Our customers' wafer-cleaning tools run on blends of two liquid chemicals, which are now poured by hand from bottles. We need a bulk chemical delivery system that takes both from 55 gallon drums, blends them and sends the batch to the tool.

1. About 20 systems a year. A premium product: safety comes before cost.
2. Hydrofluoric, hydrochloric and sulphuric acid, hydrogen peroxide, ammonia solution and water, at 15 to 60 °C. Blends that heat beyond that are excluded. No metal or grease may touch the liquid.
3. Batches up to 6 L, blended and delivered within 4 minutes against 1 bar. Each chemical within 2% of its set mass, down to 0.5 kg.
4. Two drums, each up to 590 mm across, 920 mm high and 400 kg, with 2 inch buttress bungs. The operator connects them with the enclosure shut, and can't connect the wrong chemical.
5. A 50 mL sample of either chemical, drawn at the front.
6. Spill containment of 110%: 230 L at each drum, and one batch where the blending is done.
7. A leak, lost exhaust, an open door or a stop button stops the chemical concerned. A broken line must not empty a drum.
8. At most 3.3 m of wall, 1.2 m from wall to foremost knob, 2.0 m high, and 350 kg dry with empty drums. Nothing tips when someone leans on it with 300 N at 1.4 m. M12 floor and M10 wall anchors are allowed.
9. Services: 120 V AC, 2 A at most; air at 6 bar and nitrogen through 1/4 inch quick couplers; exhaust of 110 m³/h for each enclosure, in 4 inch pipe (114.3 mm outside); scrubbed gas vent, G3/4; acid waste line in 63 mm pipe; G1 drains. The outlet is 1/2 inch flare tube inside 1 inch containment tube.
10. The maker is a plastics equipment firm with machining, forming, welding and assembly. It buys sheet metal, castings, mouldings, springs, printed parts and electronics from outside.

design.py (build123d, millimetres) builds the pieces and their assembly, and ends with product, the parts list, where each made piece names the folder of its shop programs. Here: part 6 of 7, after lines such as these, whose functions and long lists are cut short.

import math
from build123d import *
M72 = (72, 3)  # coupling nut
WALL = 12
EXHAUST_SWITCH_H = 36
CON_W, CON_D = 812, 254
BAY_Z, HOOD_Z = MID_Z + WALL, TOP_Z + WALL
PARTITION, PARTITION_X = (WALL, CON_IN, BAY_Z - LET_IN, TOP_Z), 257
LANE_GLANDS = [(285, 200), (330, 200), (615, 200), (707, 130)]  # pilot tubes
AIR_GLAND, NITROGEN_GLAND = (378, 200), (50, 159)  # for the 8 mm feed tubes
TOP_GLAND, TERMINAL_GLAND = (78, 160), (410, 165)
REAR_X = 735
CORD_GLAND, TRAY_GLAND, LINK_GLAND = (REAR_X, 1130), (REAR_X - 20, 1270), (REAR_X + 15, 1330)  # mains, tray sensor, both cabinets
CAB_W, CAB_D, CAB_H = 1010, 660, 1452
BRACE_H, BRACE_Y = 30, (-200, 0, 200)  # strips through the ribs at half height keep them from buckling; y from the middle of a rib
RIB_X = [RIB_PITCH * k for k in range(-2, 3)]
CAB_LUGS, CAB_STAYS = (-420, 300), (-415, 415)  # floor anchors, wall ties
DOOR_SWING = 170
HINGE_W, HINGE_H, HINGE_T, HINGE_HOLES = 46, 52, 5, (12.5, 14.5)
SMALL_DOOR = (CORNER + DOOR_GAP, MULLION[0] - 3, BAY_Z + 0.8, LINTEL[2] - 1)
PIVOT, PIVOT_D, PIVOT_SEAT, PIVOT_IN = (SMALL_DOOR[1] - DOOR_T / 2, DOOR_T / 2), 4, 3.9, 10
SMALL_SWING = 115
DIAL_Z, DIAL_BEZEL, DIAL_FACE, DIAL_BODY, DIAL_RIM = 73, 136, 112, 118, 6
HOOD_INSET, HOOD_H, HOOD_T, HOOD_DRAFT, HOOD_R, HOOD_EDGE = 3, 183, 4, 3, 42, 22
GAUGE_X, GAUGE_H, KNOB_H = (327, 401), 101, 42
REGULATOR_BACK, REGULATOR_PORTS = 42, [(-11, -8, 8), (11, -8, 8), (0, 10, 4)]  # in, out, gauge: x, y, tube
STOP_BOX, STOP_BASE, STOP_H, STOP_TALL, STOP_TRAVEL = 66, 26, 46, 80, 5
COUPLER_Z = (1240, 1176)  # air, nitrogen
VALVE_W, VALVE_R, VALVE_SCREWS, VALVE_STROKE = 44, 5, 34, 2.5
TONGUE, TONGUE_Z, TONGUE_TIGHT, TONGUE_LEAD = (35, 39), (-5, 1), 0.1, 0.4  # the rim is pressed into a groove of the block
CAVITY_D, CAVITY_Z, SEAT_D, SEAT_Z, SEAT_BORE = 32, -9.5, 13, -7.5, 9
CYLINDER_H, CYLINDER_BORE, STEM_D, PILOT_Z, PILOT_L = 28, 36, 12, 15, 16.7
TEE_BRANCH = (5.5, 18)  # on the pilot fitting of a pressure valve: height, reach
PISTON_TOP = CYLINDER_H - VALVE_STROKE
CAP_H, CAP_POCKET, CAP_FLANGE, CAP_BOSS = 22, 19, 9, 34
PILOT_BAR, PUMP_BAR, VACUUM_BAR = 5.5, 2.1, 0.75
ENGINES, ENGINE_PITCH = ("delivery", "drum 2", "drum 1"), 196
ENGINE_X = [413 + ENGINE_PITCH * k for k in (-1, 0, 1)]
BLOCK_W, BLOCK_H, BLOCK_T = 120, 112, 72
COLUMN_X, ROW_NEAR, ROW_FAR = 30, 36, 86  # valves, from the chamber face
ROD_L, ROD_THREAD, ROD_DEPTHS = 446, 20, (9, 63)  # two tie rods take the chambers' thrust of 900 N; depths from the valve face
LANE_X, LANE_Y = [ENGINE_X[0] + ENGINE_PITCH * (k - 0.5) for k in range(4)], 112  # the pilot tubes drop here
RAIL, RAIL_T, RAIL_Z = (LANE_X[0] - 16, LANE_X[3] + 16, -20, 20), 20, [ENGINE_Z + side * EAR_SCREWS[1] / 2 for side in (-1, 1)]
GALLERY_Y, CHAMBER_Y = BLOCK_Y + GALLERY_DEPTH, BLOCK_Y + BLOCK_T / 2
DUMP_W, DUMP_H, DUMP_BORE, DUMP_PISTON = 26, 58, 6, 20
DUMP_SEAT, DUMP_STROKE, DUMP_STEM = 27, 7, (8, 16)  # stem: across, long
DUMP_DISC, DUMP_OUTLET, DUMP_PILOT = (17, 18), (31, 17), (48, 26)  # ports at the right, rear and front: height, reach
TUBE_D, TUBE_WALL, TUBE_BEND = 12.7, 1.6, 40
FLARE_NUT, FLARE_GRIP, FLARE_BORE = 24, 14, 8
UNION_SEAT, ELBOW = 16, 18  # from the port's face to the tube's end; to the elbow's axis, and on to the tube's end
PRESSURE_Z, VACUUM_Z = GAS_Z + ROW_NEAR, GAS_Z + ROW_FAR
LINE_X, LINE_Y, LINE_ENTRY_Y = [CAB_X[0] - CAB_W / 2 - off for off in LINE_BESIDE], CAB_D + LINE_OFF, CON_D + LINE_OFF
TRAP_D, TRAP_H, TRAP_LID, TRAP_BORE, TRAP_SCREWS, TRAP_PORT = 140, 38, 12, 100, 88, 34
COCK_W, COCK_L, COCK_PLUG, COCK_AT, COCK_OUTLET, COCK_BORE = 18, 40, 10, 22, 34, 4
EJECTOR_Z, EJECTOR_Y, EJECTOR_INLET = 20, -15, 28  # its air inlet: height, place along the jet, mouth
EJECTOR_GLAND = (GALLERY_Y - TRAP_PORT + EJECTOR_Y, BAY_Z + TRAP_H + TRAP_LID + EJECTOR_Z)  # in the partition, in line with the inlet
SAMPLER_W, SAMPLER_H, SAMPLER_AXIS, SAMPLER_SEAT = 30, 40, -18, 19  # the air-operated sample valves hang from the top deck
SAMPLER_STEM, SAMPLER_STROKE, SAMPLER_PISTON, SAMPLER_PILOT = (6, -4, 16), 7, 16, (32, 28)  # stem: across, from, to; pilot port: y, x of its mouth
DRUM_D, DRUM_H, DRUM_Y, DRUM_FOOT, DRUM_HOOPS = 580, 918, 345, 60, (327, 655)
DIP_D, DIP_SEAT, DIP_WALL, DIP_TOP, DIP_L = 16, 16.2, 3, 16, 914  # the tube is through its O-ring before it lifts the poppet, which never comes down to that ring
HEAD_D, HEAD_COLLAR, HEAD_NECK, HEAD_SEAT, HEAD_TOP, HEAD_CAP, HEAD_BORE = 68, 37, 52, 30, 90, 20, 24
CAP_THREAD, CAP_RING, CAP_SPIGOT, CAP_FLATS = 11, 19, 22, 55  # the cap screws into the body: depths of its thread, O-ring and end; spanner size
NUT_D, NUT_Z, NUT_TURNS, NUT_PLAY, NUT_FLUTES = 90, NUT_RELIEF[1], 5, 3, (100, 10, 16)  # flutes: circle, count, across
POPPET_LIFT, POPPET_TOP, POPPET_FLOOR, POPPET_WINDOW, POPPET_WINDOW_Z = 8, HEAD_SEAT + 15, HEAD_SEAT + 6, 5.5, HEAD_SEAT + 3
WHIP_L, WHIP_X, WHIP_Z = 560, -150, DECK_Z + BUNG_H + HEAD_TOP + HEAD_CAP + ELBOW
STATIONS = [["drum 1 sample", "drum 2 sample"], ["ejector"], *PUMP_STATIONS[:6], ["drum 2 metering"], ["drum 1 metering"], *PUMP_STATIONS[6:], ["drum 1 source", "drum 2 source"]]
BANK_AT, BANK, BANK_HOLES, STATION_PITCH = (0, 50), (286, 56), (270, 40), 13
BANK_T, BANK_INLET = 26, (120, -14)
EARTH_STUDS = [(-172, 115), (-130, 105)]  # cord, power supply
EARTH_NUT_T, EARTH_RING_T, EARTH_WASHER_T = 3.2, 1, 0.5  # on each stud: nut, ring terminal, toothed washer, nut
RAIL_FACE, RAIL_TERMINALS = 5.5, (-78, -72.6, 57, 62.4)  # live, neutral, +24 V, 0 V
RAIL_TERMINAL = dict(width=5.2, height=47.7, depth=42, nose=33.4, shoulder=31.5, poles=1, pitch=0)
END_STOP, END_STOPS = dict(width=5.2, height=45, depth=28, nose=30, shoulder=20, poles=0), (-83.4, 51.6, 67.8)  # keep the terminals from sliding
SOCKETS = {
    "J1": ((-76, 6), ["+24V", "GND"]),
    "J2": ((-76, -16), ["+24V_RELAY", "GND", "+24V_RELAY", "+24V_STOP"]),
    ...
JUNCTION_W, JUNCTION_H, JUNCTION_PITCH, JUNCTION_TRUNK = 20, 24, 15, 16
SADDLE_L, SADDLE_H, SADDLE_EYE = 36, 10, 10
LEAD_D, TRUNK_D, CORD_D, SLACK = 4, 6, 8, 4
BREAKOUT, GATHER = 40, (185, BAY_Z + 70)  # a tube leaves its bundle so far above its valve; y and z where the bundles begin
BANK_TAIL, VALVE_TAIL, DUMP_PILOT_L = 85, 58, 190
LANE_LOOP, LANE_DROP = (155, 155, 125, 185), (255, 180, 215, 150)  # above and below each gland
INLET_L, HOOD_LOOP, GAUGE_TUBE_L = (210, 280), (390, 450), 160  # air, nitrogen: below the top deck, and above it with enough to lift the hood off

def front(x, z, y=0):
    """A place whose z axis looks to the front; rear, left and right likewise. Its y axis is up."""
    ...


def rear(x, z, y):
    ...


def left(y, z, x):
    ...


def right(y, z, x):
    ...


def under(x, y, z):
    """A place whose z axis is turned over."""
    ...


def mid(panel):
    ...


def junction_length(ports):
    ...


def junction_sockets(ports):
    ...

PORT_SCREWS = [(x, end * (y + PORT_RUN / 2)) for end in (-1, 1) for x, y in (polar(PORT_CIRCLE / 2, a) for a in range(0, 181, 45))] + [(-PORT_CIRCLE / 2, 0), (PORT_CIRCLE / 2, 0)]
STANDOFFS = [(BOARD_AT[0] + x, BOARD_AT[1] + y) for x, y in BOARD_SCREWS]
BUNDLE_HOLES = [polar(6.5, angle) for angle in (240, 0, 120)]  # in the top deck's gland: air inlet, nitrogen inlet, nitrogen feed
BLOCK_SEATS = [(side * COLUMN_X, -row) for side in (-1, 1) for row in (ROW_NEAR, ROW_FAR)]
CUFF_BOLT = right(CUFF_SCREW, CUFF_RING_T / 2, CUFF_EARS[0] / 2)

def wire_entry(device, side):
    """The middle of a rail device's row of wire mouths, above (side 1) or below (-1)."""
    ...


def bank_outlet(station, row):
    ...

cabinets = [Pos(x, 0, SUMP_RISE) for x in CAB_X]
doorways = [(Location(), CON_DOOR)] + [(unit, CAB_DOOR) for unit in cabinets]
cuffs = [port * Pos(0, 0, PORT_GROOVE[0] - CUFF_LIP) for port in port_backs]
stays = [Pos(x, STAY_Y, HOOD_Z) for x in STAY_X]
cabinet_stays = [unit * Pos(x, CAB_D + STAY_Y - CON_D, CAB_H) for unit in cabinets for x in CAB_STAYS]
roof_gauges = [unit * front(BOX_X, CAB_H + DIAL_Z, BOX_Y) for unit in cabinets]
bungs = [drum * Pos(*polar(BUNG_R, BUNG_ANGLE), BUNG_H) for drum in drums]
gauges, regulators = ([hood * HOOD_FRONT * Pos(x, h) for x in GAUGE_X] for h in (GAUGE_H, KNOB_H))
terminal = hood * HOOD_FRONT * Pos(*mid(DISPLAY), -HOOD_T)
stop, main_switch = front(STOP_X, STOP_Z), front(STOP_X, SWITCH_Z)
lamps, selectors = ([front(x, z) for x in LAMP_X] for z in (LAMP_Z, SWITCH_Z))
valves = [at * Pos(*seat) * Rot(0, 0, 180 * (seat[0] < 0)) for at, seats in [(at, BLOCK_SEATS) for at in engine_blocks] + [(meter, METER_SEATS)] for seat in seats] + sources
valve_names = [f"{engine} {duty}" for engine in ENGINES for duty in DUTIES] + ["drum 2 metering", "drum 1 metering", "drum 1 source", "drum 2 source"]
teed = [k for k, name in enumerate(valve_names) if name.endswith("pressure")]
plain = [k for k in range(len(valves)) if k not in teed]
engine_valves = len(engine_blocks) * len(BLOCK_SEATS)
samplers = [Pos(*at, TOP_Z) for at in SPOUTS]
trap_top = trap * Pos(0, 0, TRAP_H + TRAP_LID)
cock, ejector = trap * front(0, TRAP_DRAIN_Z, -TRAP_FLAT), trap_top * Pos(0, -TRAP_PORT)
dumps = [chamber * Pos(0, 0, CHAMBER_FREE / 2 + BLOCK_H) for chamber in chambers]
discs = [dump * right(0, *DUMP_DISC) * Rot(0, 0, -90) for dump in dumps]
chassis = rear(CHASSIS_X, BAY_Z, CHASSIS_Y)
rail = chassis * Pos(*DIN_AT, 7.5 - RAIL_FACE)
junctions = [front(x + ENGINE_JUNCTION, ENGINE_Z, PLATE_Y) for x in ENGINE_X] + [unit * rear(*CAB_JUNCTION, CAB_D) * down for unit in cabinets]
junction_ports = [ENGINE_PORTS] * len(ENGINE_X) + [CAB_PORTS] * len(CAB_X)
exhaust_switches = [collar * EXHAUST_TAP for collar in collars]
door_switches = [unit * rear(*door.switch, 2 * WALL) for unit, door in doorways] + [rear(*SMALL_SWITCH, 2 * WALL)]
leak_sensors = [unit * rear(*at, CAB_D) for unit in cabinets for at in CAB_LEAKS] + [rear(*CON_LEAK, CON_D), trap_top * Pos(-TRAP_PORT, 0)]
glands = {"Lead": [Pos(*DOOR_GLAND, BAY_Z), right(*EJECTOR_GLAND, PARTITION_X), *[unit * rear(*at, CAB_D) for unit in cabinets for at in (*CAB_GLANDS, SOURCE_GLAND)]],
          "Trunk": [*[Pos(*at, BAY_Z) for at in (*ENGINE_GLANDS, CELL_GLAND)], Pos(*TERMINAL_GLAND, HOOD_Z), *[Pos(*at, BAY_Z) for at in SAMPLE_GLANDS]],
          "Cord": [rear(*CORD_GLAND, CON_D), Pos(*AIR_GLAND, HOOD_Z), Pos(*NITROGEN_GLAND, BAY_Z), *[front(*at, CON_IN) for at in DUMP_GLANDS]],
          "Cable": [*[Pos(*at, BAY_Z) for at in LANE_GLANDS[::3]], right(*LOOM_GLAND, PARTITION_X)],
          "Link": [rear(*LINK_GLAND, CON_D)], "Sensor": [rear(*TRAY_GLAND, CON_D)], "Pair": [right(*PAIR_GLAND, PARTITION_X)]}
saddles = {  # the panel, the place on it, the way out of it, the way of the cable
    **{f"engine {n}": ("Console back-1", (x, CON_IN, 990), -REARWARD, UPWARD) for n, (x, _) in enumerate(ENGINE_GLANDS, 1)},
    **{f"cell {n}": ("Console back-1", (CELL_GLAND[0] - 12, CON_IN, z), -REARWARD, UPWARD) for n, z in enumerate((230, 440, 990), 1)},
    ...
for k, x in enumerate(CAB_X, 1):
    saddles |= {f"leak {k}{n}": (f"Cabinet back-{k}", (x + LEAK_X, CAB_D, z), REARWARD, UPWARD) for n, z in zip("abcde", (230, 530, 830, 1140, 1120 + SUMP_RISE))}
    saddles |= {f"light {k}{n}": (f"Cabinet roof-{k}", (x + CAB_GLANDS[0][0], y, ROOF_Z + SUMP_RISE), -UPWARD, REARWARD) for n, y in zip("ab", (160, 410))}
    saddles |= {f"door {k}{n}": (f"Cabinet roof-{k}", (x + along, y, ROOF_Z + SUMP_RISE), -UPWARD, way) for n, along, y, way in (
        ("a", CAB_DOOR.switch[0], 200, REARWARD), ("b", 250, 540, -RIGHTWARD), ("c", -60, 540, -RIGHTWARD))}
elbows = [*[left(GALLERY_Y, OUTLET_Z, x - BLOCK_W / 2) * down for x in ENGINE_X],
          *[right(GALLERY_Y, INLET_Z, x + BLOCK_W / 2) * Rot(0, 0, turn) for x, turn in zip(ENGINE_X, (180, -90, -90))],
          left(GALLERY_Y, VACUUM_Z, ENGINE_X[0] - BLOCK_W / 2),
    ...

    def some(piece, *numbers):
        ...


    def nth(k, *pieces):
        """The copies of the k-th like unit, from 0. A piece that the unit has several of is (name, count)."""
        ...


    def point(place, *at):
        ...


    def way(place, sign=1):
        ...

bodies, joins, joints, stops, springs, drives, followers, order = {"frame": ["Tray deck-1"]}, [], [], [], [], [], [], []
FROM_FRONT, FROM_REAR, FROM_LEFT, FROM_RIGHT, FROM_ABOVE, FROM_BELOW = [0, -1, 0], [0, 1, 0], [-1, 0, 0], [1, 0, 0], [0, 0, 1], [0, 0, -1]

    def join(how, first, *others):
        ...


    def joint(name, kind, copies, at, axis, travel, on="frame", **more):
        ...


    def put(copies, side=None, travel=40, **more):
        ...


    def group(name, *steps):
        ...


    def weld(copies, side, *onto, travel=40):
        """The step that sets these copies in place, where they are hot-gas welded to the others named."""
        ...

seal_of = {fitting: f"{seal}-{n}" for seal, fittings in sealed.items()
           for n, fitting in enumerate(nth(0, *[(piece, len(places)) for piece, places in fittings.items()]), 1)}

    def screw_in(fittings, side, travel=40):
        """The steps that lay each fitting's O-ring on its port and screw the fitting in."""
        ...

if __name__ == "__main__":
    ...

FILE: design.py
    # ---- Console casework
    order += [
        put("Tray deck-1"),
        weld(some("Plinth post", 1, 2, 3, 4), FROM_BELOW, "Tray deck-1"),
        weld(some("Console plinth board", 1, 2) + some("Console plinth end", 1, 2), FROM_BELOW, "Tray deck-1", travel=80),
        weld(nth(0, ("Tray rib", 4)), FROM_BELOW, "Tray deck-1", *some("Console plinth board", 1, 2), travel=80),
        weld(some("Anchor lug", 1, 2), FROM_REAR, "Console plinth board-2"),
        weld("Scale pedestal-1", FROM_ABOVE, "Tray deck-1"),
        weld("Console back-1", FROM_ABOVE, "Tray deck-1"),
        weld("Tray floor-1", FROM_ABOVE, "Console back-1", "Scale pedestal-1"),
        weld(some("Engine rail", 1, 2) + ["Metering pad-1", "Filter cleat-1"], FROM_FRONT, "Console back-1"),
        put(some("Tie post", 1, 2, 7, 8), FROM_FRONT),
        weld(["Drain socket-1", "Line hanger-5", "Vent duct-1"], FROM_REAR, "Console back-1"),
        weld(some("Wet bay post", 3, 4), FROM_REAR, "Tray deck-1", "Console back-1"),
        weld("Console side-1", FROM_LEFT, "Tray deck-1", "Wet bay post-4"),
        weld("Console side-2", FROM_RIGHT, "Tray deck-1", "Wet bay post-3"),
        weld("Wet bay post-1", FROM_FRONT, "Tray deck-1", "Console side-1"),
        weld("Wet bay post-2", FROM_FRONT, "Tray deck-1", "Console side-2"),
        weld("Console front-1", FROM_FRONT, "Tray deck-1", "Wet bay post-1", "Wet bay post-2"),
        weld("Console door stop-1", FROM_ABOVE, "Console front-1", travel=1000),
        weld("Mid deck-1", FROM_ABOVE, "Console front-1", "Console back-1", *nth(0, ("Console side", 2), ("Wet bay post", 4))),
        weld("Sample basin-1", FROM_ABOVE, "Mid deck-1", travel=60),
        weld("Upper back-1", FROM_ABOVE, "Mid deck-1"),
        weld("Exhaust collar-1", FROM_REAR, "Upper back-1"),
        weld("Partition-1", FROM_ABOVE, "Mid deck-1", "Upper back-1", travel=330),
        weld("Small door stop-1", FROM_ABOVE, "Mid deck-1"),
        weld(some("Upper post", 3, 4), FROM_REAR, "Mid deck-1", "Upper back-1"),
        weld("Gas bay side-1", FROM_LEFT, "Mid deck-1", "Upper post-4"),
        weld("Electric bay side-1", FROM_RIGHT, "Mid deck-1", "Upper post-3"),
        weld("Upper post-1", FROM_FRONT, "Mid deck-1", "Gas bay side-1"),
        weld("Upper post-2", FROM_FRONT, "Mid deck-1", "Electric bay side-1"),
        weld("Mullion-1", FROM_FRONT, "Mid deck-1", "Partition-1"),
        weld("Control panel-1", FROM_FRONT, "Mid deck-1", "Mullion-1", "Upper post-2"),
        weld("Lintel-1", FROM_FRONT, "Mullion-1", "Upper post-1"),
        weld("Top deck-1", FROM_ABOVE, *nth(0, "Upper back", "Gas bay side", "Electric bay side", "Control panel", "Mullion", "Lintel", "Partition", ("Upper post", 4))),
        weld(nth(0, ("Hood pillar", 6)), FROM_ABOVE, "Top deck-1"),
        weld("Chassis cleat-1", [0, 0.94, -0.34], "Top deck-1", travel=220),  # through the hatch
    ]
    for n, (across, end) in enumerate(((1, 1), (1, 2), (2, 2), (2, 1)), 1):
        join("weld", f"Plinth post-{n}", f"Console plinth board-{across}", f"Console plinth end-{end}")
    join("weld", "Tray floor-1", "Console front-1", *nth(0, ("Console side", 2), ("Wet bay post", 4)))

    # ---- Valves
    valve_blocks = [copy for k in range(len(ENGINES)) for copy in nth(k, "Liquid block", "Gas block") for _ in BLOCK_SEATS] + ["Metering block-1"] * 2 + some("Source block", 1, 2)
    pilot_fittings = {k: f"{piece}-{n}" for piece, numbers in (("Pilot fitting", plain), ("Pilot tee", teed)) for n, k in enumerate(numbers, 1)}
    pilot_force = round(PILOT_BAR / 10 * math.pi / 4 * (CYLINDER_BORE ** 2 - STEM_D ** 2))
    for k, (name, at, seat) in enumerate(zip(valve_names, valves, valve_blocks)):
        piston, cylinder, cap, diaphragm, spring = nth(k, "Valve piston", "Valve cylinder", "Valve cap", "Diaphragm", "Valve spring")
        joint(name, "slide", [piston, diaphragm, *nth(k, "Piston seal", "Stem seal")], point(at, 0, 0, PILOT_Z), FROM_FRONT, [0, VALVE_STROKE])
        stops += [{"joint": name, "at": 0, "between": [diaphragm, seat]}, {"joint": name, "at": VALVE_STROKE, "between": [piston, cap]}]
        springs.append({"copy": spring, "from": [name, point(at, 0, 0, PISTON_TOP)], "to": ["frame", point(at, 0, 0, CYLINDER_H + CAP_POCKET)]})
        drives.append({"joint": name, "by": [cylinder, piston], "rated": pilot_force, "peak": pilot_force, "speed": 50, "brake": False})
        # The diaphragm is no spring: its rim stays in the block, its poppet goes with the piston, and the web between them bends
        springs.append({"copy": diaphragm, "from": ["frame", point(at, 0, 0, TONGUE_Z[1])], "to": [name, point(at, 0, 0, SEAT_Z)]})

    def fit_valves(numbers):
        """Each actuator is built aside, set on its seat and screwed down."""
        steps = []
        for k in numbers:
            steps += [group(f"actuator {k + 1}",
                            put(nth(k, "Valve piston")),
                            put(nth(k, "Piston seal", "Stem seal"), FROM_REAR),
                            put(nth(k, "Valve cylinder"), FROM_REAR),
                            put(nth(k, "Diaphragm"), FROM_REAR),
                            put(pilot_fittings[k], way(valves[k] * right(0, 0, 0)))),
                      put(f"@actuator {k + 1}", FROM_FRONT, 70)]
        steps += [put([copy for k in numbers for copy in nth(k, piece)], FROM_FRONT, 70) for piece in ("Valve spring", "Valve cap")]
        stacks = put([copy for k in numbers for copy in nth(k, ("Disc spring stack", 4))], FROM_FRONT, 70)
        if numbers[0] >= engine_valves:
            return steps + [stacks, put([copy for k in numbers for copy in nth(k - engine_valves, ("Valve screw", 4))], FROM_FRONT, 160)]
        studs, nuts = ([copy for k in numbers for copy in nth(k, (piece, 4))] for piece in ("Valve stud", "Valve nut"))
        return steps + [put(studs, FROM_FRONT, 160), stacks, put(nuts, FROM_FRONT, 70)]

    # ---- Scale
    order += [
        put("Scale base-1", path=[[0, 0, 100], [0, -200, 0]]),
        put(["Overload stop-1", "Scale spacer-2", *some("Scale base screw", 1, 2)], path=[[0, 0, 100], [0, -200, 0]]),
        put("Load cell-1", path=[[0, 0, 100], [0, -200, 0]]),
        put(some("Cell screw", 1, 2) + ["Scale spacer-1"], path=[[0, 0, 100], [0, -200, 0]]),
        put("Scale platform-1", path=[[0, 0, 60], [0, -240, 0]]),
        put(some("Platform screw", 1, 2), path=[[0, 0, 80], [0, -200, 0]]),
    ]

    # ---- Engines: the outer two go in through the door and slide aside, the middle one last
    dump_glands = some("Cord gland", *range(4, 4 + len(dumps)))
    order += [put(copies, path=[[0, -80, 0], [0, 0, -60], [0, -200, 0]]) for copies in (dump_glands, nth(0, ("Dump tube", len(dumps))))]
    left_ports = [["Flare elbow-1", "Flare elbow-7", "Check valve-1"], ["Flare elbow-2", *some("Gas elbow", 2, 4)], ["Flare elbow-3", *some("Gas elbow", 6, 8)]]
    right_ports = [["Flare elbow-4", "Gallery plug-3", *some("Gas elbow", 1, 3)], ["Flare elbow-5", "Sample elbow-2", *some("Gas elbow", 5, 7)],
                   ["Flare elbow-6", "Sample elbow-1", *some("Gallery plug", 1, 2)]]
    for k, aside in ((0, 60), (2, -60), (1, 0)):
        steps = [put(nth(k, "Liquid block"))]
        for c in (2 * k, 2 * k + 1):
            steps += [group(f"chamber {c + 1}",
                            put(nth(c, "Chamber")),
                            *[put(nth(2 * c + end, piece), side, 60) for piece in ("Level sensor", "Chamber seal") for end, side in enumerate((FROM_BELOW, FROM_ABOVE))]),
                      put(f"@chamber {c + 1}", FROM_ABOVE, 240)]
            for sensor in nth(c, ("Level sensor", 2)):
                join("clamp", sensor, *nth(c, "Chamber"))
        order += [
            group(f"engine {k + 1}", *steps,
                  put(nth(k, "Gas block"), FROM_ABOVE),
                  put(nth(k, ("Tie rod", 2)), FROM_ABOVE, ROD_L),
                  *[put(nth(k, (piece, 4))[end::2], side) for end, side in enumerate((FROM_ABOVE, FROM_BELOW)) for piece in ("Rod washer", "Rod nut")],
                  put(nth(k, "Engine plate"), FROM_REAR),
                  put(nth(k, ("Engine nut plate", 2)), FROM_REAR),
                  put(nth(k, "Junction box"), FROM_FRONT, 90),
                  put(nth(k, ("Junction screw", 2)), FROM_FRONT, 90),
                  *screw_in(left_ports[k], FROM_LEFT),
                  *screw_in(right_ports[k], FROM_RIGHT),
                  *fit_valves(range(8 * k, 8 * k + 8))),
            put(f"@engine {k + 1}", path=[[0, -10, 1], [aside, 0, 0], [0, -240, 0]] if aside else [[0, -250, 0]]),
            put(nth(k, ("Plate screw", 4)), path=[[0, -160, 0], [aside, 0, 0], [0, -100, 0]] if aside else [[0, -260, 0]]),
        ]

    # ---- Dump valves: they come up between the door's frame and the engines, and are screwed in while their tubes are pushed back
    dump_names = [f"{engine} {chamber} dump" for engine in ENGINES for chamber in "AB"]
    dump_force = round(PILOT_BAR / 10 * math.pi / 4 * DUMP_PISTON ** 2)
    over_engine = [[0, -122, 0], [0, 0, -80], [0, -100, 0]]
    for k, (name, at) in enumerate(zip(dump_names, dumps)):
        body, stem, tube = nth(k, "Dump valve body", "Dump valve stem", "Dump tube")
        order += [put(seal_of[body], path=[[0, 0, 12], *over_engine]), put([body, stem], path=[[0, 0, 12], *over_engine], aside={tube: [0, FLARE_GRIP + 2, 0]})]
        join("clamp", body, tube)
        joint(name, "slide", [stem], point(at, 0, 0, DUMP_SEAT + DUMP_STROKE), FROM_BELOW, [0, DUMP_STROKE])
        stops += [{"joint": name, "at": end, "between": [body, stem]} for end in (0, DUMP_STROKE)]
        drives.append({"joint": name, "by": [body, stem], "rated": dump_force, "peak": dump_force, "speed": 140, "brake": False})
    hooded = nth(0, ("Bursting disc", len(discs)))
    order += [put(copies, path=[[12, 0, 0], [0, 0, 10], *over_engine[:1], [-32, 0, 0], *over_engine[1:]]) for copies in ([seal_of[disc] for disc in hooded], hooded)]

    # ---- Gas links, metering block and reservoir. The block rises onto its two lines; the reservoir passes under it while the nozzles are out
    order += [
        put(some("Gas link", 1, 3), path=[[0, 0, -18], [0, -240, 0]]),
        put(some("Gas link", 2, 4), path=[[0, 0, 18], [0, -60, 0], [0, 0, -60], [0, -160, 0]]),
        put(some("Metering line", 1, 2), path=[[0, 0, -18], [0, -240, 0]]),
        group("metering",
              put("Metering block-1"),
              put("Metering nut plate-1", FROM_REAR),
              *screw_in(["Flare elbow-8"], FROM_LEFT),
              *screw_in(["Flare elbow-9"], FROM_RIGHT),
              *fit_valves((engine_valves, engine_valves + 1))),
        put("@metering", path=[[0, 0, -16], [0, -240, 0]]),
        put(some("Metering screw", 1, 2), FROM_FRONT, 240),
        group("reservoir",
              put("Reservoir base-1"),
              weld("Reservoir shell-1", FROM_ABOVE, "Reservoir base-1"),
              weld("Reservoir lid-1", FROM_ABOVE, "Reservoir shell-1"),
              *screw_in(["Flare union-2"], FROM_LEFT),
              *screw_in(["Flare elbow-16"], FROM_ABOVE)),
        put("@reservoir", path=[[0, 0, 30], [0, -260, 0]]),
        put(some("Nozzle", 1, 2), path=[[0, 0, -12], [0, -240, 0]]),
        put(some("Nozzle bellows", 1, 2), FROM_FRONT, 240),  # squeezed short, they spring into their seats
    ]
    join("rests", "Reservoir base-1", "Scale platform-1")

    # ---- Filter, trap and lines. The filter rises onto its inlet line, and the trap comes down on the riser
    order += [
        put(some("Tie post", 3, 4, 5, 6), FROM_FRONT, 240),
        put("Filter line-1", path=[[0, 0, -18], [0, -100, 0], [80, 0, 0], [0, -100, 0]]),
        put("Filter-1", path=[[0, 0, -16], [0, -70, 0], [80, 0, 0], [0, -140, 0]]),
        put("Filter bracket-1", path=[[0, -95, 0], [80, 0, 0], [0, -160, 0]]),
        put(some("Filter screw", 1, 2), path=[[0, 0, -60], [0, -120, 0], [80, 0, 0], [0, -120, 0]]),
        put("Vacuum riser-1", path=[[0, 0, 200], [0, -200, 0]]),
        *screw_in(nth(0, "Outlet bulkhead", ("Waste bulkhead", 2), "Drain plug", ("Jacket gland", 2), "High level sensor") + ["Leak sensor-5"], FROM_REAR, 60),
        put("Exhaust switch-1", FROM_ABOVE),
        put(nth(0, "Cord gland", "Sensor gland", "Link gland"), FROM_REAR, 60),
        group("tower", put(nth(0, "Tower bracket", "Tower pole", "Tower base", "Tower green lamp", "Tower amber lamp", "Tower red lamp", "Tower cap"))),
        put("@tower", FROM_LEFT),
        put(some("Tower screw", 1, 2), path=[[70, 0, 0], [0, 0, -40], [0, -180, 0]]),
        put(some("Gas coupler", 1, 2), FROM_LEFT),
        put(some("Coupler nut", 1, 2), path=[[70, 0, 0], [0, -180, 0]]),
        group("trap", put("Trap pot-1"), *screw_in(["Flare union-1"], FROM_BELOW), *screw_in(["Stopcock body-1", "Stopcock plug-1"], FROM_FRONT), put("Trap seal-1", FROM_ABOVE)),
        put("@trap", path=[[0, 0, 60], [0, -260, 0]]),
        group("trap lid", put("Trap lid-1"), *screw_in(["Ejector-1", "Trap sensor-1"], FROM_ABOVE, 50)),
        put("@trap lid", path=[[0, 0, 36], [0, -320, 0]]),
        put(nth(0, ("Trap screw", 4)), path=[[0, 0, 100], [0, -240, 0]]),
        *[put(copy, path=[[0, 0, -130], [70, 0, 0], [0, -100, 0]]) for copy in (seal_of["Flare union-3"], "Flare union-3")],
    ]
    join("rests", "Filter-1", "Filter bracket-1")

    lines = {**{f"Gas link-{n}": some("Gas elbow", 2 * n - 1, 2 * n) for n in (1, 2, 3, 4)},
             "Vacuum riser-1": ["Flare elbow-7", "Flare union-1"], "Metering line-1": some("Flare elbow", 2, 8), "Metering line-2": some("Flare elbow", 3, 9),
             "Filter line-1": ["Flare elbow-1", "Filter-1"], "Outlet line-1": ["Filter-1", "Outlet bulkhead-1"], "Slack loop-1": ["Flare union-2", "Flare elbow-4"],
             "Vent line-1": ["Flare elbow-16", "Waste bulkhead-1"], "Waste line-1": ["Flare union-3", "Waste bulkhead-2"]}
    order.append(put(nth(0, "Outlet line", "Slack loop", "Vent line", "Waste line"), in_place="threaded"))  # their bends give enough to spring them in
    joint("trap cock", "hinge", ["Stopcock plug-1"], point(cock, 0, 0, COCK_AT), FROM_ABOVE, [0, 90], holds_by=["Stopcock plug-1", "Stopcock body-1"])

    # ---- Sample valves, worked from the keypad with the door shut: they pass under the lintel, and are screwed on through the top deck
    order.append(put(some("Trunk gland", 6, 7), path=[[0, 0, 130], [50, 0, 0], [0, -160, 0]]))
    sampler_force = round(PILOT_BAR / 10 * math.pi / 4 * SAMPLER_PISTON ** 2)
    for k, sampler in enumerate(samplers):
        name, unit = f"drum {k + 1} sample", nth(k, "Sample valve body", "Sample valve stem")
        order += [group(name, put(unit), put(nth(k, "Sample spout"), FROM_BELOW)),
                  put(f"@{name}", path=[[0, 0, -45], [0, -120, 0]]),
                  put(nth(k, ("Sample valve screw", 2)), FROM_ABOVE)]
        joint(name, "slide", unit[1:], point(sampler, 0, 0, SAMPLER_AXIS), FROM_REAR, [0, SAMPLER_STROKE])
        stops += [{"joint": name, "at": end, "between": unit} for end in (0, SAMPLER_STROKE)]
        drives.append({"joint": name, "by": unit, "rated": sampler_force, "peak": sampler_force, "speed": 50, "brake": False})

    # ---- Controls, chassis and hood
    slant, inward = way(terminal), way(terminal, -1)
    REGULATORS = ("Regulator", "Pump regulator")
    on_rail = nth(0, "Breaker", "Power supply", "Safety relay", ("Rail terminal", len(RAIL_TERMINALS)), ("Rail end stop", len(END_STOPS)))
    order += [
        put(["Tube gland-2", "Cable gland-2"], path=[[0, 0, 50], [-120, 0, 0], [0, 220, 0]]),
        put(["Cable gland-1", "Tube gland-1", *some("Trunk gland", 1, 2, 4)], path=[[0, 0, 50], [30, 0, 0], [0, 100, 0]]),
        put("Trunk gland-3", path=[[0, 0, 50], [-30, 0, 0], [0, 100, 0]]),
        put(["Cable gland-3", "Lead gland-2", "Pair gland-1"], path=[[50, 0, 0], [0, 0, -20], [0, 180, 0]]),
        put("Lead gland-1", path=[[0, 0, 100], [0, -160, 0]]),
        put("Cord gland-3", path=[[0, 0, 130], [12, 0, 0], [0, -200, 0]]),  # between the post and the first spout
        put("Door switch-4", path=[[0, 20, 0], [40, 0, 40], [0, -90, 0]]),
        put(["Bundle gland-1", "Cord gland-2", "Trunk gland-5"], FROM_ABOVE),
        put("Stop base-1", FROM_FRONT),
        put(some("Stop screw", 1, 2), FROM_FRONT),
        put(nth(0, "Stop lid", "Stop collar", "Stop head"), FROM_FRONT),
        put(nth(0, "Main switch plate", "Main switch knob"), FROM_FRONT),
        *[put(nth(k, "Selector bezel", "Selector knob"), FROM_FRONT) for k in (0, 1)],
        put(nth(0, "Key bezel", "Key cylinder"), FROM_FRONT),
        *[put([f"Lamp body-{n}", colour], FROM_FRONT, 60) for n, colour in enumerate(("Green lens-1", "Green lens-2", "Red lens-1"), 1)],
        put(nth(0, "Main switch case", ("Contact block", 3), ("Lamp nut", 3)), path=[[0, 60, 0], [-40, 0, 0], [0, 220, 0]]),
        group("chassis",
              put("Chassis-1"),
              put(nth(0, ("Clinch nut", 6), ("Board standoff", len(STANDOFFS)), ("Earth stud", 2)), FROM_FRONT),
              put(nth(0, "Din rail", "Controller board", "Pilot bank", ("Earth nut", 2)), FROM_REAR, 60),
              put(nth(0, ("Din screw", 2), ("Board screw", len(STANDOFFS)), ("Bank screw", 4)), FROM_REAR, 80),
              *[put(device, FROM_REAR, 130) for device in on_rail]),
        put("@chassis", path=[[0, 0, 28], [0, 200, 0]]),
        put("Chassis screw-3", FROM_REAR, 180),
        put(some("Chassis screw", 1, 2), path=[[0, 0, 50], [0, 180, 0]]),
        put(some("Toothed washer", 1, 2), FROM_REAR, 180),
        put(some("Earth nut", 3, 4), FROM_REAR, 180),
        group("small door",
              put("Small door-1"),
              put("Small pull-1", FROM_FRONT),
              put(some("Door magnet", 10, 11), FROM_REAR),
              put(some("Pull screw", 7, 8) + some("Magnet screw", 10, 11), FROM_REAR)),
        put("Catch magnet-7", FROM_FRONT),
        put("Catch screw-7", FROM_FRONT),
        *[put(copy, path=[[0, 0, 30], [0, -30, 0]]) for copy in ("Lower pivot-1", "Pivot washer-1")],
        put("@small door", turn={"at": [PIVOT[0], 0, SMALL_DOOR[2]], "axis": [1, 0, 0], "angle": 2.4}, path=[[0, -0.4, 10], [0, -60, 0]]),
        put("Upper pivot-1", FROM_ABOVE, 60),
        group("hood",
              put("Hood-1"),
              weld(some("Display cleat", 1, 2), inward, "Hood-1"),
              put(nth(0, "Terminal case", "Terminal screen", "Terminal keypad", "Terminal key mat"), path=[[40 * v for v in inward], [0, 0, -200]]),
              put(nth(0, ("Terminal screw", 4)), path=[[40 * v for v in inward], [0, 0, -200]]),
              *[put(nth(k, "Gauge case", "Gauge dial", "Gauge pointer"), slant, 60) for k in (0, 1)],
              put(some("Gauge nut", 1, 2), path=[[60 * v for v in inward], [0, 0, -200]]),
              *[put([f"{kind} body-1", f"{kind} knob-1"], path=[[60 * v for v in inward], [0, 0, -200]]) for kind in REGULATORS],
              put(some("Regulator nut", 1, 2), slant)),
        put("@hood", FROM_ABOVE, 420),
        put(nth(0, ("Hood screw", 6)), FROM_ABOVE),
    ]
    for copy in nth(0, ("Clinch nut", 6), ("Board standoff", len(STANDOFFS)), ("Earth stud", 2)):
        join("press", copy, "Chassis-1")
    for copy in on_rail:
        join("snap", copy, "Din rail-1")
    join("press", "Lower pivot-1", "Mid deck-1")  # both pins are also shut in at their ends
    join("press", "Upper pivot-1", "Top deck-1")
    joint("small door", "hinge", ["Small door-1", "Small pull-1", *some("Door magnet", 10, 11), *some("Magnet screw", 10, 11), *some("Pull screw", 7, 8)],
          [*PIVOT, BAY_Z], FROM_ABOVE, [0, SMALL_SWING], holds_by="hand")
    stops.append({"joint": "small door", "at": 0, "between": ["Door magnet-10", "Catch magnet-7"]})
    joint("stop button", "slide", ["Stop head-1"], point(stop, 0, 0, STOP_TALL), FROM_REAR, [0, STOP_TRAVEL], holds_by=["Stop head-1", "Stop collar-1"])
    for name, knob, seat, at, travel in (
            ("main switch", "Main switch knob-1", "Main switch plate-1", main_switch, [0, 90]), ("override key", "Key cylinder-1", "Key bezel-1", selectors[2], [-90, 0]),
            ("light switch 1", "Selector knob-1", "Selector bezel-1", selectors[0], [-90, 0]), ("light switch 2", "Selector knob-2", "Selector bezel-2", selectors[1], [-90, 0]),
            ("system regulator", "Regulator knob-1", "Regulator body-1", regulators[0], [0, 2160]), ("pump regulator", "Pump regulator knob-1", "Pump regulator body-1", regulators[1], [0, 2160])):
        joint(name, "hinge", [knob], point(at, 0, 0, 0), way(at, -1), travel, holds_by=[knob, seat])
    for k, name in enumerate(("system gauge", "pump gauge")):
        joint(name, "hinge", nth(k, "Gauge pointer"), point(gauges[k], 0, 0, 3), inward, [0, 270], holds_by="load")

    # ---- Cabinets: each is welded aside, and set beside the console
    for k in (0, 1):
        floor, back, deck, face, roof, cover = nth(k, "Sump floor", "Cabinet back", "Drum deck", "Cabinet front", "Cabinet roof", "Gauge cover")
        ribs, braces = nth(k, ("Sump rib", len(RIB_X))), nth(k, ("Sump brace", len(BRACE_Y)))
        feet, kerbs, sides, posts = nth(k, ("Cabinet plinth post", 2)), nth(k, ("Cabinet plinth side", 2)), nth(k, ("Cabinet side", 2)), nth(k, ("Cabinet post", 2))
        order += [
            group(f"cabinet {k + 1}",
                  put(floor),
                  weld(back, FROM_REAR, floor),
                  weld(ribs, FROM_ABOVE, floor, travel=400),
                  weld(braces, FROM_LEFT, *ribs, travel=CAB_W),
                  *[weld(kerb, side, floor, back, *braces) for kerb, side in zip(kerbs, (FROM_LEFT, FROM_RIGHT))],
                  *[weld(foot, FROM_FRONT, floor, kerb) for foot, kerb in zip(feet, kerbs)],
                  weld(nth(k, "Cabinet plinth board"), FROM_FRONT, floor, *feet),
                  weld(deck, FROM_ABOVE, back, *feet, *kerbs, *nth(k, "Cabinet plinth board", ("Sump rib", len(RIB_X)))),
                  *[weld(panel, side, deck, back) for panel, side in zip(sides, (FROM_LEFT, FROM_RIGHT))],
                  weld(nth(k, "Head holster"), FROM_RIGHT, sides[0]),
                  weld(nth(k, "Source pad"), FROM_FRONT, back),
                  *[weld(upright, FROM_FRONT, deck, panel) for upright, panel in zip(posts, sides)],
                  weld(face, FROM_FRONT, deck, *posts),
                  weld(nth(k, "Cabinet door stop"), FROM_ABOVE, face, travel=1400),
                  weld(roof, FROM_ABOVE, back, face, *sides, *posts),
                  weld(nth(k, "Gauge box front", "Gauge box back"), FROM_ABOVE, roof),
                  weld(cover, FROM_ABOVE, roof, *nth(k, "Gauge box front", "Gauge box back"), travel=170),
                  weld(nth(k + 1, "Exhaust collar", "Drain socket", ("Anchor lug", 2)) + nth(k, "Overflow stub", ("Tie ear", len(CAB_STAYS))) + some("Line hanger", *((1, 2, 3), (4,))[k]), FROM_REAR, back),
                  *screw_in(nth(k, "Cabinet bulkhead", "Sensing tap", ("Leak sensor", 2)) + nth(k + 1, "Drain plug"), FROM_REAR, 60),
                  put(nth(k + 1, "Exhaust switch"), FROM_ABOVE),
                  put(nth(k, "Drum grating"), path=[[0, 0, 80], [0, -640, 0]]),
                  group(f"source valve {k + 1}",
                        put(nth(k, "Source block")),
                        put(nth(k, "Source nut plate"), FROM_REAR),
                        *screw_in([f"Flare elbow-{12 + k}"], FROM_RIGHT),
                        *screw_in([f"Flare elbow-{14 + k}"], FROM_BELOW),
                        *fit_valves([valve_names.index(f"drum {k + 1} source")])),
                  put(f"@source valve {k + 1}", FROM_FRONT, CAB_D),
                  put(nth(k, ("Source screw", 2)), FROM_FRONT, CAB_D),
                  put(nth(k, "Cabinet junction box") + some("Lead gland", *range(3 * k + 3, 3 * k + 6)), FROM_REAR, 60),
                  put(nth(k + 3, ("Junction screw", 2)), FROM_REAR, 60),
                  put(nth(k, "Cabinet light"), path=[[0, 30, 0], [0, 0, -100], [0, -100, 0]]),
                  put(nth(k, ("Light screw", 2)), path=[[0, 40, 0], [0, 0, -100], [0, -100, 0]]),
                  put(nth(k, "Roof gauge case", "Roof gauge dial", "Roof gauge pointer"), FROM_FRONT, 70),
                  put(nth(k, "Gauge window"), FROM_FRONT),
                  put(nth(k, ("Window screw", 4)), FROM_FRONT),
                  put(nth(k, "Sensing tube"), in_place="threaded")),
            put(f"@cabinet {k + 1}", FROM_RIGHT, 100),
        ]
        join("press", *nth(k, "Sensing tube", "Sensing tap", "Roof gauge case"))  # a push-in collet grips each end
        join("rests", *nth(k, "Drum grating", ("Sump rib", len(RIB_X))))
        joint(f"exhaust gauge {k + 1}", "hinge", nth(k, "Roof gauge pointer"), point(roof_gauges[k], 0, -36, -DIAL_RIM), FROM_REAR, [0, 80], holds_by="load")
    order += [put(nth(0, "Near jacket", "Far jacket"), in_place="threaded"), put(nth(0, "Near drum line", "Far drum line"), in_place="threaded")]
    lines |= {"Near jacket-1": nth(0, "Cabinet bulkhead", "Jacket gland"), "Far jacket-1": nth(1, "Cabinet bulkhead", "Jacket gland"),
              "Near drum line-1": ["Flare elbow-14", "Cabinet bulkhead-1", "Flare elbow-6"], "Far drum line-1": ["Flare elbow-15", "Cabinet bulkhead-2", "Flare elbow-5"]}
    for tube, fittings in lines.items():
        for fitting in fittings:
            join("clamp", fitting, tube)  # the union nut squeezes the tube's end

    # ---- Large doors
    for k, (unit, door) in enumerate(doorways):
        kind, n = ("Console", 1) if k == 0 else ("Cabinet", k)
        name = "console door" if k == 0 else f"cabinet door {k}"
        leaf, handle, frame, gasket = (f"{kind} {piece}-{n}" for piece in ("door", "pull", "door stop", "gasket"))
        steps = [put(leaf), put(handle, FROM_FRONT), put(nth(k, ("Door magnet", 3)), FROM_REAR), put(nth(k, ("Pull screw", 2), ("Magnet screw", 3)), FROM_REAR)]
        copies = [leaf, handle, *nth(k, ("Pull screw", 2), ("Door magnet", 3), ("Magnet screw", 3), ("Hinge door leaf", 3), ("Hinge door screw", 6))]
        for p in (2 * k - 2, 2 * k - 1) if k else ():
            inserts, screws = nth(p, ("Port insert", len(PORT_SCREWS))), nth(p, ("Port screw", len(PORT_SCREWS)))
            outer, inner, glove, clamp = nth(p, ("Port gasket", 2), "Glove", "Cuff clamp")
            steps += [group(f"port {p + 1}", put(nth(p, "Port body")), put(inserts, FROM_FRONT)),
                      put(inner, FROM_REAR), put(f"@port {p + 1}", FROM_REAR), put(outer, FROM_FRONT), put(nth(p, "Port ring"), FROM_FRONT), put(screws, FROM_FRONT),
                      put(clamp, FROM_REAR), put(glove, FROM_REAR, aside={clamp: [0, -10, 0]}), put(nth(p, "Cuff screw"), way(cuffs[p] * CUFF_BOLT), 50)]
            copies += inserts + screws + nth(p, "Port body", ("Port gasket", 2), "Port ring", "Glove", "Cuff clamp", "Cuff screw")
            join("clamp", clamp, glove)
            join("snap", *nth(p, "Glove", "Port body"))
            for insert in inserts:
                join("press", insert, *nth(p, "Port body"))  # knurled, and melted in with a hot tip
        order += [
            put([gasket, *nth(k, ("Catch magnet", 2))], FROM_FRONT),
            put(nth(k, ("Catch screw", 2)), FROM_FRONT),
            put(nth(k, "Door switch"), path=[[0, 20, 0], [door.side * 40, 0, 0], [0, -90, 0]]),
            group(name, *steps),
            put(f"@{name}", FROM_FRONT, 350),
            *[put(nth(3 * k + h, "Hinge wall leaf", "Hinge door leaf"), FROM_FRONT) for h in range(3)],
            put(nth(k, ("Hinge wall screw", 6), ("Hinge door screw", 6)), FROM_FRONT),
        ]
        join("press", gasket, frame)
        joint(name, "hinge", copies, point(unit, door.axis, -HINGE_T, mid(door.opening)[1]), [0, 0, door.side], [0, DOOR_SWING], holds_by="hand")
        stops.append({"joint": name, "at": 0, "between": [f"Door magnet-{3 * k + 1}", f"Catch magnet-{2 * k + 1}"]})

    # ---- Drums and couplings: they go in before their door is hung
    COUPLINGS = [("Drum insert-1", "Head body-1"), ("Second drum insert-1", "Second head body-1")]
    for k, bung in enumerate(bungs):
        head, nut, poppet = (f"{name} {k + 1}" for name in ("head", "coupling nut", "head poppet"))
        (drum, dip), (insert, body) = nth(k, "Drum", "Dip tube"), COUPLINGS[k]
        before_door = next(n for n, step in enumerate(order) if step.get("group") == f"cabinet door {k + 1}")
        order[before_door:before_door] = [
            group(f"drum {k + 1}",
                  put(drum),
                  put(nth(k, "Bung plug", "Bung seal"), FROM_ABOVE),
                  group(f"insert {k + 1}", put(insert), weld(dip, FROM_BELOW, insert, travel=60)),
                  put(f"@insert {k + 1}", FROM_ABOVE, DIP_L + 20)),
            put(f"@drum {k + 1}", path=[[0, 0, 70], [0, -700, 0]]),
            group(head,
                  put(body),
                  put(nth(k, ("Head seal", 2), "Nipple seal", ("Key pin", 2)), FROM_BELOW),
                  group(poppet, put(nth(k, "Head poppet")), put(nth(k, "Poppet seal"), FROM_BELOW)),
                  put(f"@{poppet}", FROM_ABOVE, 80),
                  put(nth(k, "Head spring"), FROM_ABOVE),
                  put(nth(k, "Coupling nut"), FROM_ABOVE, 80),
                  group(f"head cap {k + 1}", put(nth(k, "Head cap")), put(nth(k, "Cap seal"), FROM_BELOW)),
                  put(f"@head cap {k + 1}", FROM_ABOVE),
                  *screw_in([f"Flare elbow-{10 + k}"], FROM_ABOVE),
                  put(nth(k, "Breather"), FROM_ABOVE)),
            put(f"@{head}", path=[[0, 0, 60], [0, -560, 0]]),
        ]
        join("rests", drum, *nth(k, "Drum grating"))
        axis = point(bung, 0, 0, HEAD_SEAT)
        joint(head, "slide", [body, f"Flare elbow-{10 + k}", seal_of[f"Flare elbow-{10 + k}"],
                              *nth(k, "Head cap", ("Head seal", 2), "Nipple seal", "Cap seal", "Head spring", "Breather", ("Key pin", 2))],
              axis, FROM_ABOVE, [0, NUT_TURNS * M72[1]])  # as far as the nut jacks it; the hand then lifts it right off on its hose
        joint(nut, "screw", nth(k, "Coupling nut"), axis, FROM_ABOVE, [0, 360 * NUT_TURNS], pitch=M72[1], comes_out=True)
        joint(poppet, "slide", nth(k, "Head poppet", "Poppet seal"), axis, FROM_ABOVE, [-POPPET_LIFT, 0], on=head)
        followers += [{"joint": head, "between": nth(k, "Head cap", "Coupling nut"), "toward": -1}, {"joint": poppet, "between": [*nth(k, "Head poppet"), dip], "toward": -1}]
        springs.append({"copy": f"Head spring-{k + 1}", "from": [poppet, point(bung, 0, 0, POPPET_TOP)], "to": [head, point(bung, 0, 0, HEAD_TOP - CAP_SPIGOT)]})
        stops.append({"joint": head, "at": 0, "between": [body, insert]})

    order += [put("Rear hatch-1", path=[[0, 15, 0], [0, 0, -20], [0, 60, 0]]), put(nth(0, ("Hatch screw", 6)), FROM_REAR),
              *[put(nth(0, (piece, count)), side) for piece, count, side in (
                  ("Wall tie", len(stays), FROM_ABOVE), ("Cabinet tie", len(cabinet_stays), FROM_ABOVE),
                  ("Wall tie screw", len(stays + cabinet_stays), FROM_ABOVE), ("Wall tie nut", len(stays + cabinet_stays), FROM_BELOW))]]

    # ---- Tie saddles are welded to each panel while it lies on the bench
    saddle_copies = {name: f"Tie saddle-{n}" for n, name in enumerate(saddles, 1)}

    def with_saddles(steps):
        for step in steps:
            panel = step.get("put", [None])[0]
            mine = [weld(saddle_copies[name], list(out), panel) for name, (on, _, out, _) in saddles.items() if on == panel]
            if mine:
                yield from (group(panel.lower(), put(panel), *mine), {**step, "put": [f"@{panel.lower()}"]})
            else:
                yield {**step, "steps": list(with_saddles(step["steps"]))} if "group" in step else step

    order = list(with_saddles(order))

    # ---- Supplies
    # 120 V AC, 2 A, harness Mains: cord, rail terminals, two-pole main switch, 4 A breaker, 24 V supply. Cord and supply each have an earth stud on the chassis.
    # 24 V, 5 A, from the supply through two rail terminals to J1 of the board, where a 3.15 A fuse and three resettable ones split it:
    #   relay rail, 1.1 A, J2: the safety relay, which both contacts of the stop button hold in; through it and the board's interlock relay, 31 pilot solenoids of 0.5 W (J3).
    #     Wired logic drops the interlock relay on a stop, an open console door, a leak, a wet trap, a lost exhaust or a hung processor, and holds it out until it is
    #     reset at the keypad. Gates before the drivers shut single valves: both metering valves while the reservoir is full, a drum's source valve while its
    #     cabinet is open, and the sample valves while the small door is open. The key overrides the four doors only;
    #   field rail, 1.5 A: 12 level sensors (a junction box on each engine, J4 to J6), trap sensor and two door switches (J8), tray sensor, high-level sensor
    #     and exhaust switch (J11), and in each cabinet a 7 W light, a door switch, two leak sensors and an exhaust switch (a junction box on its back, J12 and J13);
    #   panel rail, 0.75 A: tower 3 W (J8), three lamps, two light switches and the override key (J9), operator terminal 5 W with its RS-232 line (J10).
    # 5 V, 0.5 A, from the board's converter: logic, and the load cell (J7).
    # Air, 5.5 bar: upper coupler, system regulator and gauge, pilot bank, 4 mm tubes to the 24 pump valves, the metering, source and sample valves (two each) and to the ejector.
    #   A tee on each pressure valve pilots that chamber's dump valve.
    # Nitrogen, 2.1 bar: lower coupler, pump regulator and gauge, check valve, pressure gallery; after each stroke, and on any stop, out through the dump valves and the vent duct.
    # Samples, 2.1 bar: a 6 mm tube from the outlet gallery of each drum's engine, through an orifice, to its valve behind the small door.
    # Waste: the reservoir's vent and overflow, the sample basin, the three drains and the two sumps' overflows end at the back, for the plant's vented waste line.
    harnesses, WIRED = [], "Chassis screw-1"  # the console is wired once its chassis is in

    def port(copy, place, *at):
        """A tube's end in a fitting whose mouth looks along the place's z axis."""
        return {"on": copy, "by": "fitting", "at": point(place, *at), "out": way(place)}

    def hose(kind, start, end):
        return {"kind": kind[0], "d": kind[1], "from": start, "to": end}

    def gland(kind, n):
        return {"by": f"{kind} gland-{n}", "at": point(glands[kind][n - 1], 0, 0, 8), "along": way(glands[kind][n - 1])}

    def single(name, after, kind, start, end, *via, **holds):
        harnesses.append({"name": name, "after": after, "ends": {"a": start, "b": end}, "holds": holds, "runs": [["a", *via, "b"]], "cables": [hose(kind, "a", "b")]})

    PILOT_TUBE, GAS_TUBE, WHIP = ("PU hose 4x2.5", 4), ("PU hose 8x6", 8), ("white convoluted PFA hose 12.7x9.5", TUBE_D)
    bank = chassis * Pos(*BANK_AT)
    for n, unit in enumerate(cabinets, 1):
        single(f"Whip hose {n}", f"@head {n}", WHIP, port(f"Flare elbow-{9 + n}", elbows[8 + n] * rear(0, ELBOW, 0), 0, 0, ELBOW),
               port(f"Flare elbow-{11 + n}", elbows[10 + n] * rear(0, ELBOW, 0), 0, 0, ELBOW), WHIP_L, point(unit, -70, DRUM_Y + 20, WHIP_Z - 40))

    # Pilot tubes: a bundle drops down each lane beside the engines, and sheds its tubes level by level
    outlets = {name: port("Pilot bank-1", bank, *bank_outlet(s, row), BANK_T) for s, names in enumerate(STATIONS) for row, name in enumerate(names)}
    pilots = {name: port(pilot_fittings[k], at * right(0, PILOT_Z, VALVE_W / 2), 0, 0, PILOT_L) for k, (name, at) in enumerate(zip(valve_names, valves))}
    for n, (x, hole, copy) in enumerate(zip(LANE_X, LANE_GLANDS, ("Cable gland-1", "Tube gland-1", "Tube gland-2", "Cable gland-2"))):
        served = {name: round(end["at"][2]) + BREAKOUT for name, end in pilots.items() if abs(end["at"][0] - x) < ENGINE_PITCH / 2}
        heights = sorted({*served.values(), *RAIL_Z}, reverse=True)
        lowest = heights.pop()  # the last tube goes on alone
        holds = {"bank": {"at": [round(sum(outlets[name]["at"][0] for name in served) / len(served)), *GATHER], "along": FROM_ABOVE},
                 "gland": {"by": copy, "at": [*hole, BAY_Z + 8], "along": FROM_BELOW},
                 **{f"z{z:.0f}": {"at": [x, LANE_Y, z], "along": FROM_BELOW} for z in heights}}
        for z, tie_post in zip(RAIL_Z, nth(n, ("Tie post", 2))):
            holds[f"z{z:.0f}"]["tie"] = tie_post
        runs = [{"via": ["bank", LANE_LOOP[n], "gland", LANE_DROP[n], f"z{heights[0]}"], "cover": "ties"},
                *[{"via": [f"z{upper:.0f}", round(1.04 * (upper - lower)), f"z{lower:.0f}"], **({"cover": "spiral"} if {upper, lower} & {*RAIL_Z} else {})}
                  for upper, lower in zip(heights, heights[1:])]]  # wrapped where it is tied, so that no tube is pinched
        for name, z in served.items():
            runs += [[f"{name} solenoid", BANK_TAIL, "bank"], [f"z{max(z, heights[-1])}", VALVE_TAIL + (heights[-1] - z + 8) * (z == lowest), f"{name} valve"]]
        harnesses.append({
            "name": f"Pilot tubes {n + 1}", "after": WIRED, "holds": holds, "runs": runs,
            "ends": {**{f"{name} valve": pilots[name] for name in served}, **{f"{name} solenoid": outlets[name] for name in served}},
            "cables": [hose(PILOT_TUBE, f"{name} solenoid", f"{name} valve") for name in served]})
    for k, (name, at) in enumerate(zip(dump_names, dumps)):
        n = valve_names.index(name.replace("dump", "pressure"))
        branch = valves[n] * right(0, PILOT_Z, VALVE_W / 2) * rear(0, *TEE_BRANCH)
        single(f"Dump pilot {k + 1}", WIRED, PILOT_TUBE, port(pilot_fittings[n], branch, 0, 0, 0), port(f"Dump valve body-{k + 1}", at * front(0, DUMP_PILOT[0]), 0, 0, DUMP_PILOT[1]),
               DUMP_PILOT_L, point(Pos(0, 0, ROW_FAR - ROW_NEAR) * branch, 0, 0, 30))
    single("Ejector air", WIRED, PILOT_TUBE, outlets["ejector"], port("Ejector-1", trap_top * right(EJECTOR_Y - TRAP_PORT, EJECTOR_Z, 0), 0, 0, EJECTOR_INLET),
           175, [PARTITION_X + 100, EJECTOR_GLAND[0] + 45, EJECTOR_GLAND[1]], "gland", 100, gland=gland("Lead", 2))

    # Air and nitrogen: up through the top deck to the regulators, and down again
    risers = [{"by": "Bundle gland-1", "at": point(Pos(*TOP_GLAND, HOOD_Z), *hole, 8), "along": FROM_ABOVE} for hole in BUNDLE_HOLES]
    users = [(port("Pilot bank-1", bank, *BANK_INLET, BANK_T + 2), [290, "gland", 350, [*AIR_GLAND, BAY_Z + 120]], {}),
             (port("Check valve-1", left(GALLERY_Y, PRESSURE_Z, ENGINE_X[0] - BLOCK_W / 2), 0, 0, 28),
              [470, [GAUGE_X[0], 170, HOOD_Z + 80], "riser", 332, "gland", 280], {"riser": risers[2]})]
    for k, (gas, (user, route, more)) in enumerate(zip(("Air", "Nitrogen"), users)):
        inlet, outlet, sensing = (port(f"{REGULATORS[k]} body-1", regulators[k] * under(x, y, -HOOD_T), 0, 0, REGULATOR_BACK + 4) for x, y, _ in REGULATOR_PORTS)
        single(f"{gas} inlet", WIRED, GAS_TUBE, port(f"Gas coupler-{k + 1}", right(CON_D / 2, COUPLER_Z[k], WALL), 0, 0, 4), inlet, INLET_L[k], "riser", HOOD_LOOP[k], riser=risers[k])
        single(f"{gas} feed", WIRED, GAS_TUBE, outlet, user, *route, gland=gland("Cord", k + 2), **more)
        single(f"{gas} gauge", "Regulator nut-1", PILOT_TUBE, sensing, port(f"Gauge case-{k + 1}", gauges[k] * under(0, 0, 0), 0, 0, 30),
               GAUGE_TUBE_L, *[point(at, 0, y, -depth) for at, y, depth in ((regulators[k], 10, 70), (regulators[k], 35, 95), (gauges[k], 0, 70))])

    # ---- Electric wiring. In a run, a number is the free length to the next hold or end
    def socket(ref):
        return {"board": "Controller board-1", "ref": ref, "fitted_in_place": True, "keyed": "marker sleeves"}

    def unit_end(copy, by, place, *at, **more):
        """A cable's end on a bought unit; it leaves along the place's z axis."""
        return {"on": copy, "by": by, "at": point(place, *at), "out": way(place), **more}

    def junction_port(k, n):
        return unit_end(junction_boxes[k], "M8 3", junctions[k], *junction_sockets(junction_ports[k])[n], JUNCTION_H, fitted_in_place=True, keyed="marker sleeves")

    def cabinet_port(k, signal):
        """The socket that the trunk's core for this signal reaches."""
        return junction_port(k + 3, SOCKETS[f"J{12 + k}"][1][2:].index(f"{signal}{k + 1}"))

    def junction_trunk(k):
        return unit_end(junction_boxes[k], "M8 8", junctions[k] * rear(0, JUNCTION_TRUNK, junction_length(junction_ports[k]) / 2), 0, 0, 0, fitted_in_place=True)

    def clamps(copy, device, at, side):
        return unit_end(copy, "ferrule", rail * Pos(at, 0) * wire_entry(device, side), 0, 0, 0, **({"row": FROM_LEFT, "pitch": device["pitch"]} if device["pitch"] else {}))

    def panel_clamps(copy, place, y, depth, pitch):
        """Two screw terminals behind a panel device; they are wired before the chassis hides them."""
        return unit_end(copy, "ferrule", place * behind, 0, y, depth, row=FROM_RIGHT, pitch=pitch, after="Main switch case-1")

    def rail_terminal(n, side):
        return clamps(f"Rail terminal-{n}", RAIL_TERMINAL, RAIL_TERMINALS[n - 1], side)

    def earth(n, out):
        return {"on": f"Earth stud-{n}", "by": "ring M4", "at": point(chassis, *EARTH_STUDS[n - 1], EARTH_NUT_T), "out": out, "row": FROM_REAR}

    def ties(d, *names):
        """A bundle of that diameter, tied to each of these saddles."""
        return {name: {"tie": saddle_copies[name], "at": list(Vector(at) + out * (SADDLE_H + d / 2)), "along": list(run)} for name in names for _, at, out, run in [saddles[name]]}

    def along(*names):
        """A straight run from saddle to saddle, with a little slack in each span."""
        spans = [(Vector(saddles[a][1]) - saddles[b][1]).length for a, b in zip(names, names[1:])]
        return [names[0], *[item for length, name in zip(spans, names[1:]) for item in (round(length) + SLACK, name)]]

    def cable(kind, start, end, nets, near=None, far=None, amps=0.05):
        pins = range(1, len(nets) + 1)
        cores = [[net, str(a), str(b), colour, amps] for net, a, b, colour in zip(nets, near or pins, far or pins, ("brown", "blue", "black", "white", "grey", "pink", "violet"))]
        return {"kind": f"{len(nets)}x{kind[0]}", "d": kind[1], "from": start, "to": end, "cores": cores}

    def from_board(kind, ref, end, *pins, **more):
        """A cable from these pins of a socket, or from all."""
        nets = SOCKETS[ref][1]
        return cable(kind, ref, end, [nets[pin - 1] for pin in pins] or nets, pins, **more)

    def to_port(start, end, signal, powered=True, amps=0.03):
        """M8: pin 1 is plus, 3 is minus, 4 the signal."""
        return cable(LEAD, start, end, ["+24V_FIELD", *["GND"] * powered, signal], far=(1, 3, 4) if powered else (1, 4), amps=amps)

    def harness(name, after, ends, holds, runs, cables=(), wires=()):
        harnesses.append({"name": name, "after": after, "ends": ends, "holds": holds, "runs": runs, "cables": list(cables), "wires": list(wires)})

    LEAD, FOUR_CORE, TRUNK, SCREENED = ("0.25 cable", LEAD_D), ("0.25 cable", 4.4), ("0.25 cable", TRUNK_D), ("0.25 screened cable", TRUNK_D)
    switch_plugs = [unit_end(f"Door switch-{n}", "M8 3", at, 0, 0, 18, fitted_in_place=True) for n, at in enumerate(door_switches, 1)]
    leak_leads = [unit_end(copy, "lead", at, 0, 0, 20) for copy, at in zip(nth(0, ("Leak sensor", 5), "Trap sensor"), leak_sensors)]

    exhaust_leads = [unit_end(f"Exhaust switch-{n}", "lead", at, 0, 0, EXHAUST_SWITCH_H) for n, at in enumerate(exhaust_switches, 1)]
    junction_boxes = nth(0, ("Junction box", 3), ("Cabinet junction box", 2))
    behind = under(0, 0, 0)

    LIVE, NEUTRAL, EARTH = "AWG18 black 600 V", "AWG18 white 600 V", "AWG18 green-yellow 600 V"
    harness("Mains cord", WIRED,
            {"plant": {"by": "open", "at": [REAR_X - 60, LINE_Y + 60, CORD_GLAND[1] - 100], "out": FROM_FRONT}, "strip": {"by": "strip", "at": [REAR_X - 20, 150, 1190], "along": FROM_ABOVE},
             "live": rail_terminal(1, -1), "neutral": rail_terminal(2, -1), "earth": earth(1, FROM_RIGHT)},
            {"gland": gland("Cord", 1)}, [["plant", 580, "gland", 150, "strip"], ["strip", 105, "live"], ["strip", 110, "neutral"], ["strip", 125, "earth"]],
            [{"kind": "3x0.82 mains cable", "d": CORD_D, "from": "plant", "to": "strip",
              "cores": [["L", "1", "1", "black", 2], ["N", "2", "2", "white", 2], ["PE", "3", "3", "green-yellow"]]}],
            [["L", "strip.1", "live.1", LIVE, 2], ["N", "strip.2", "neutral.1", NEUTRAL, 2], ["PE", "strip.3", "earth.1", EARTH]])
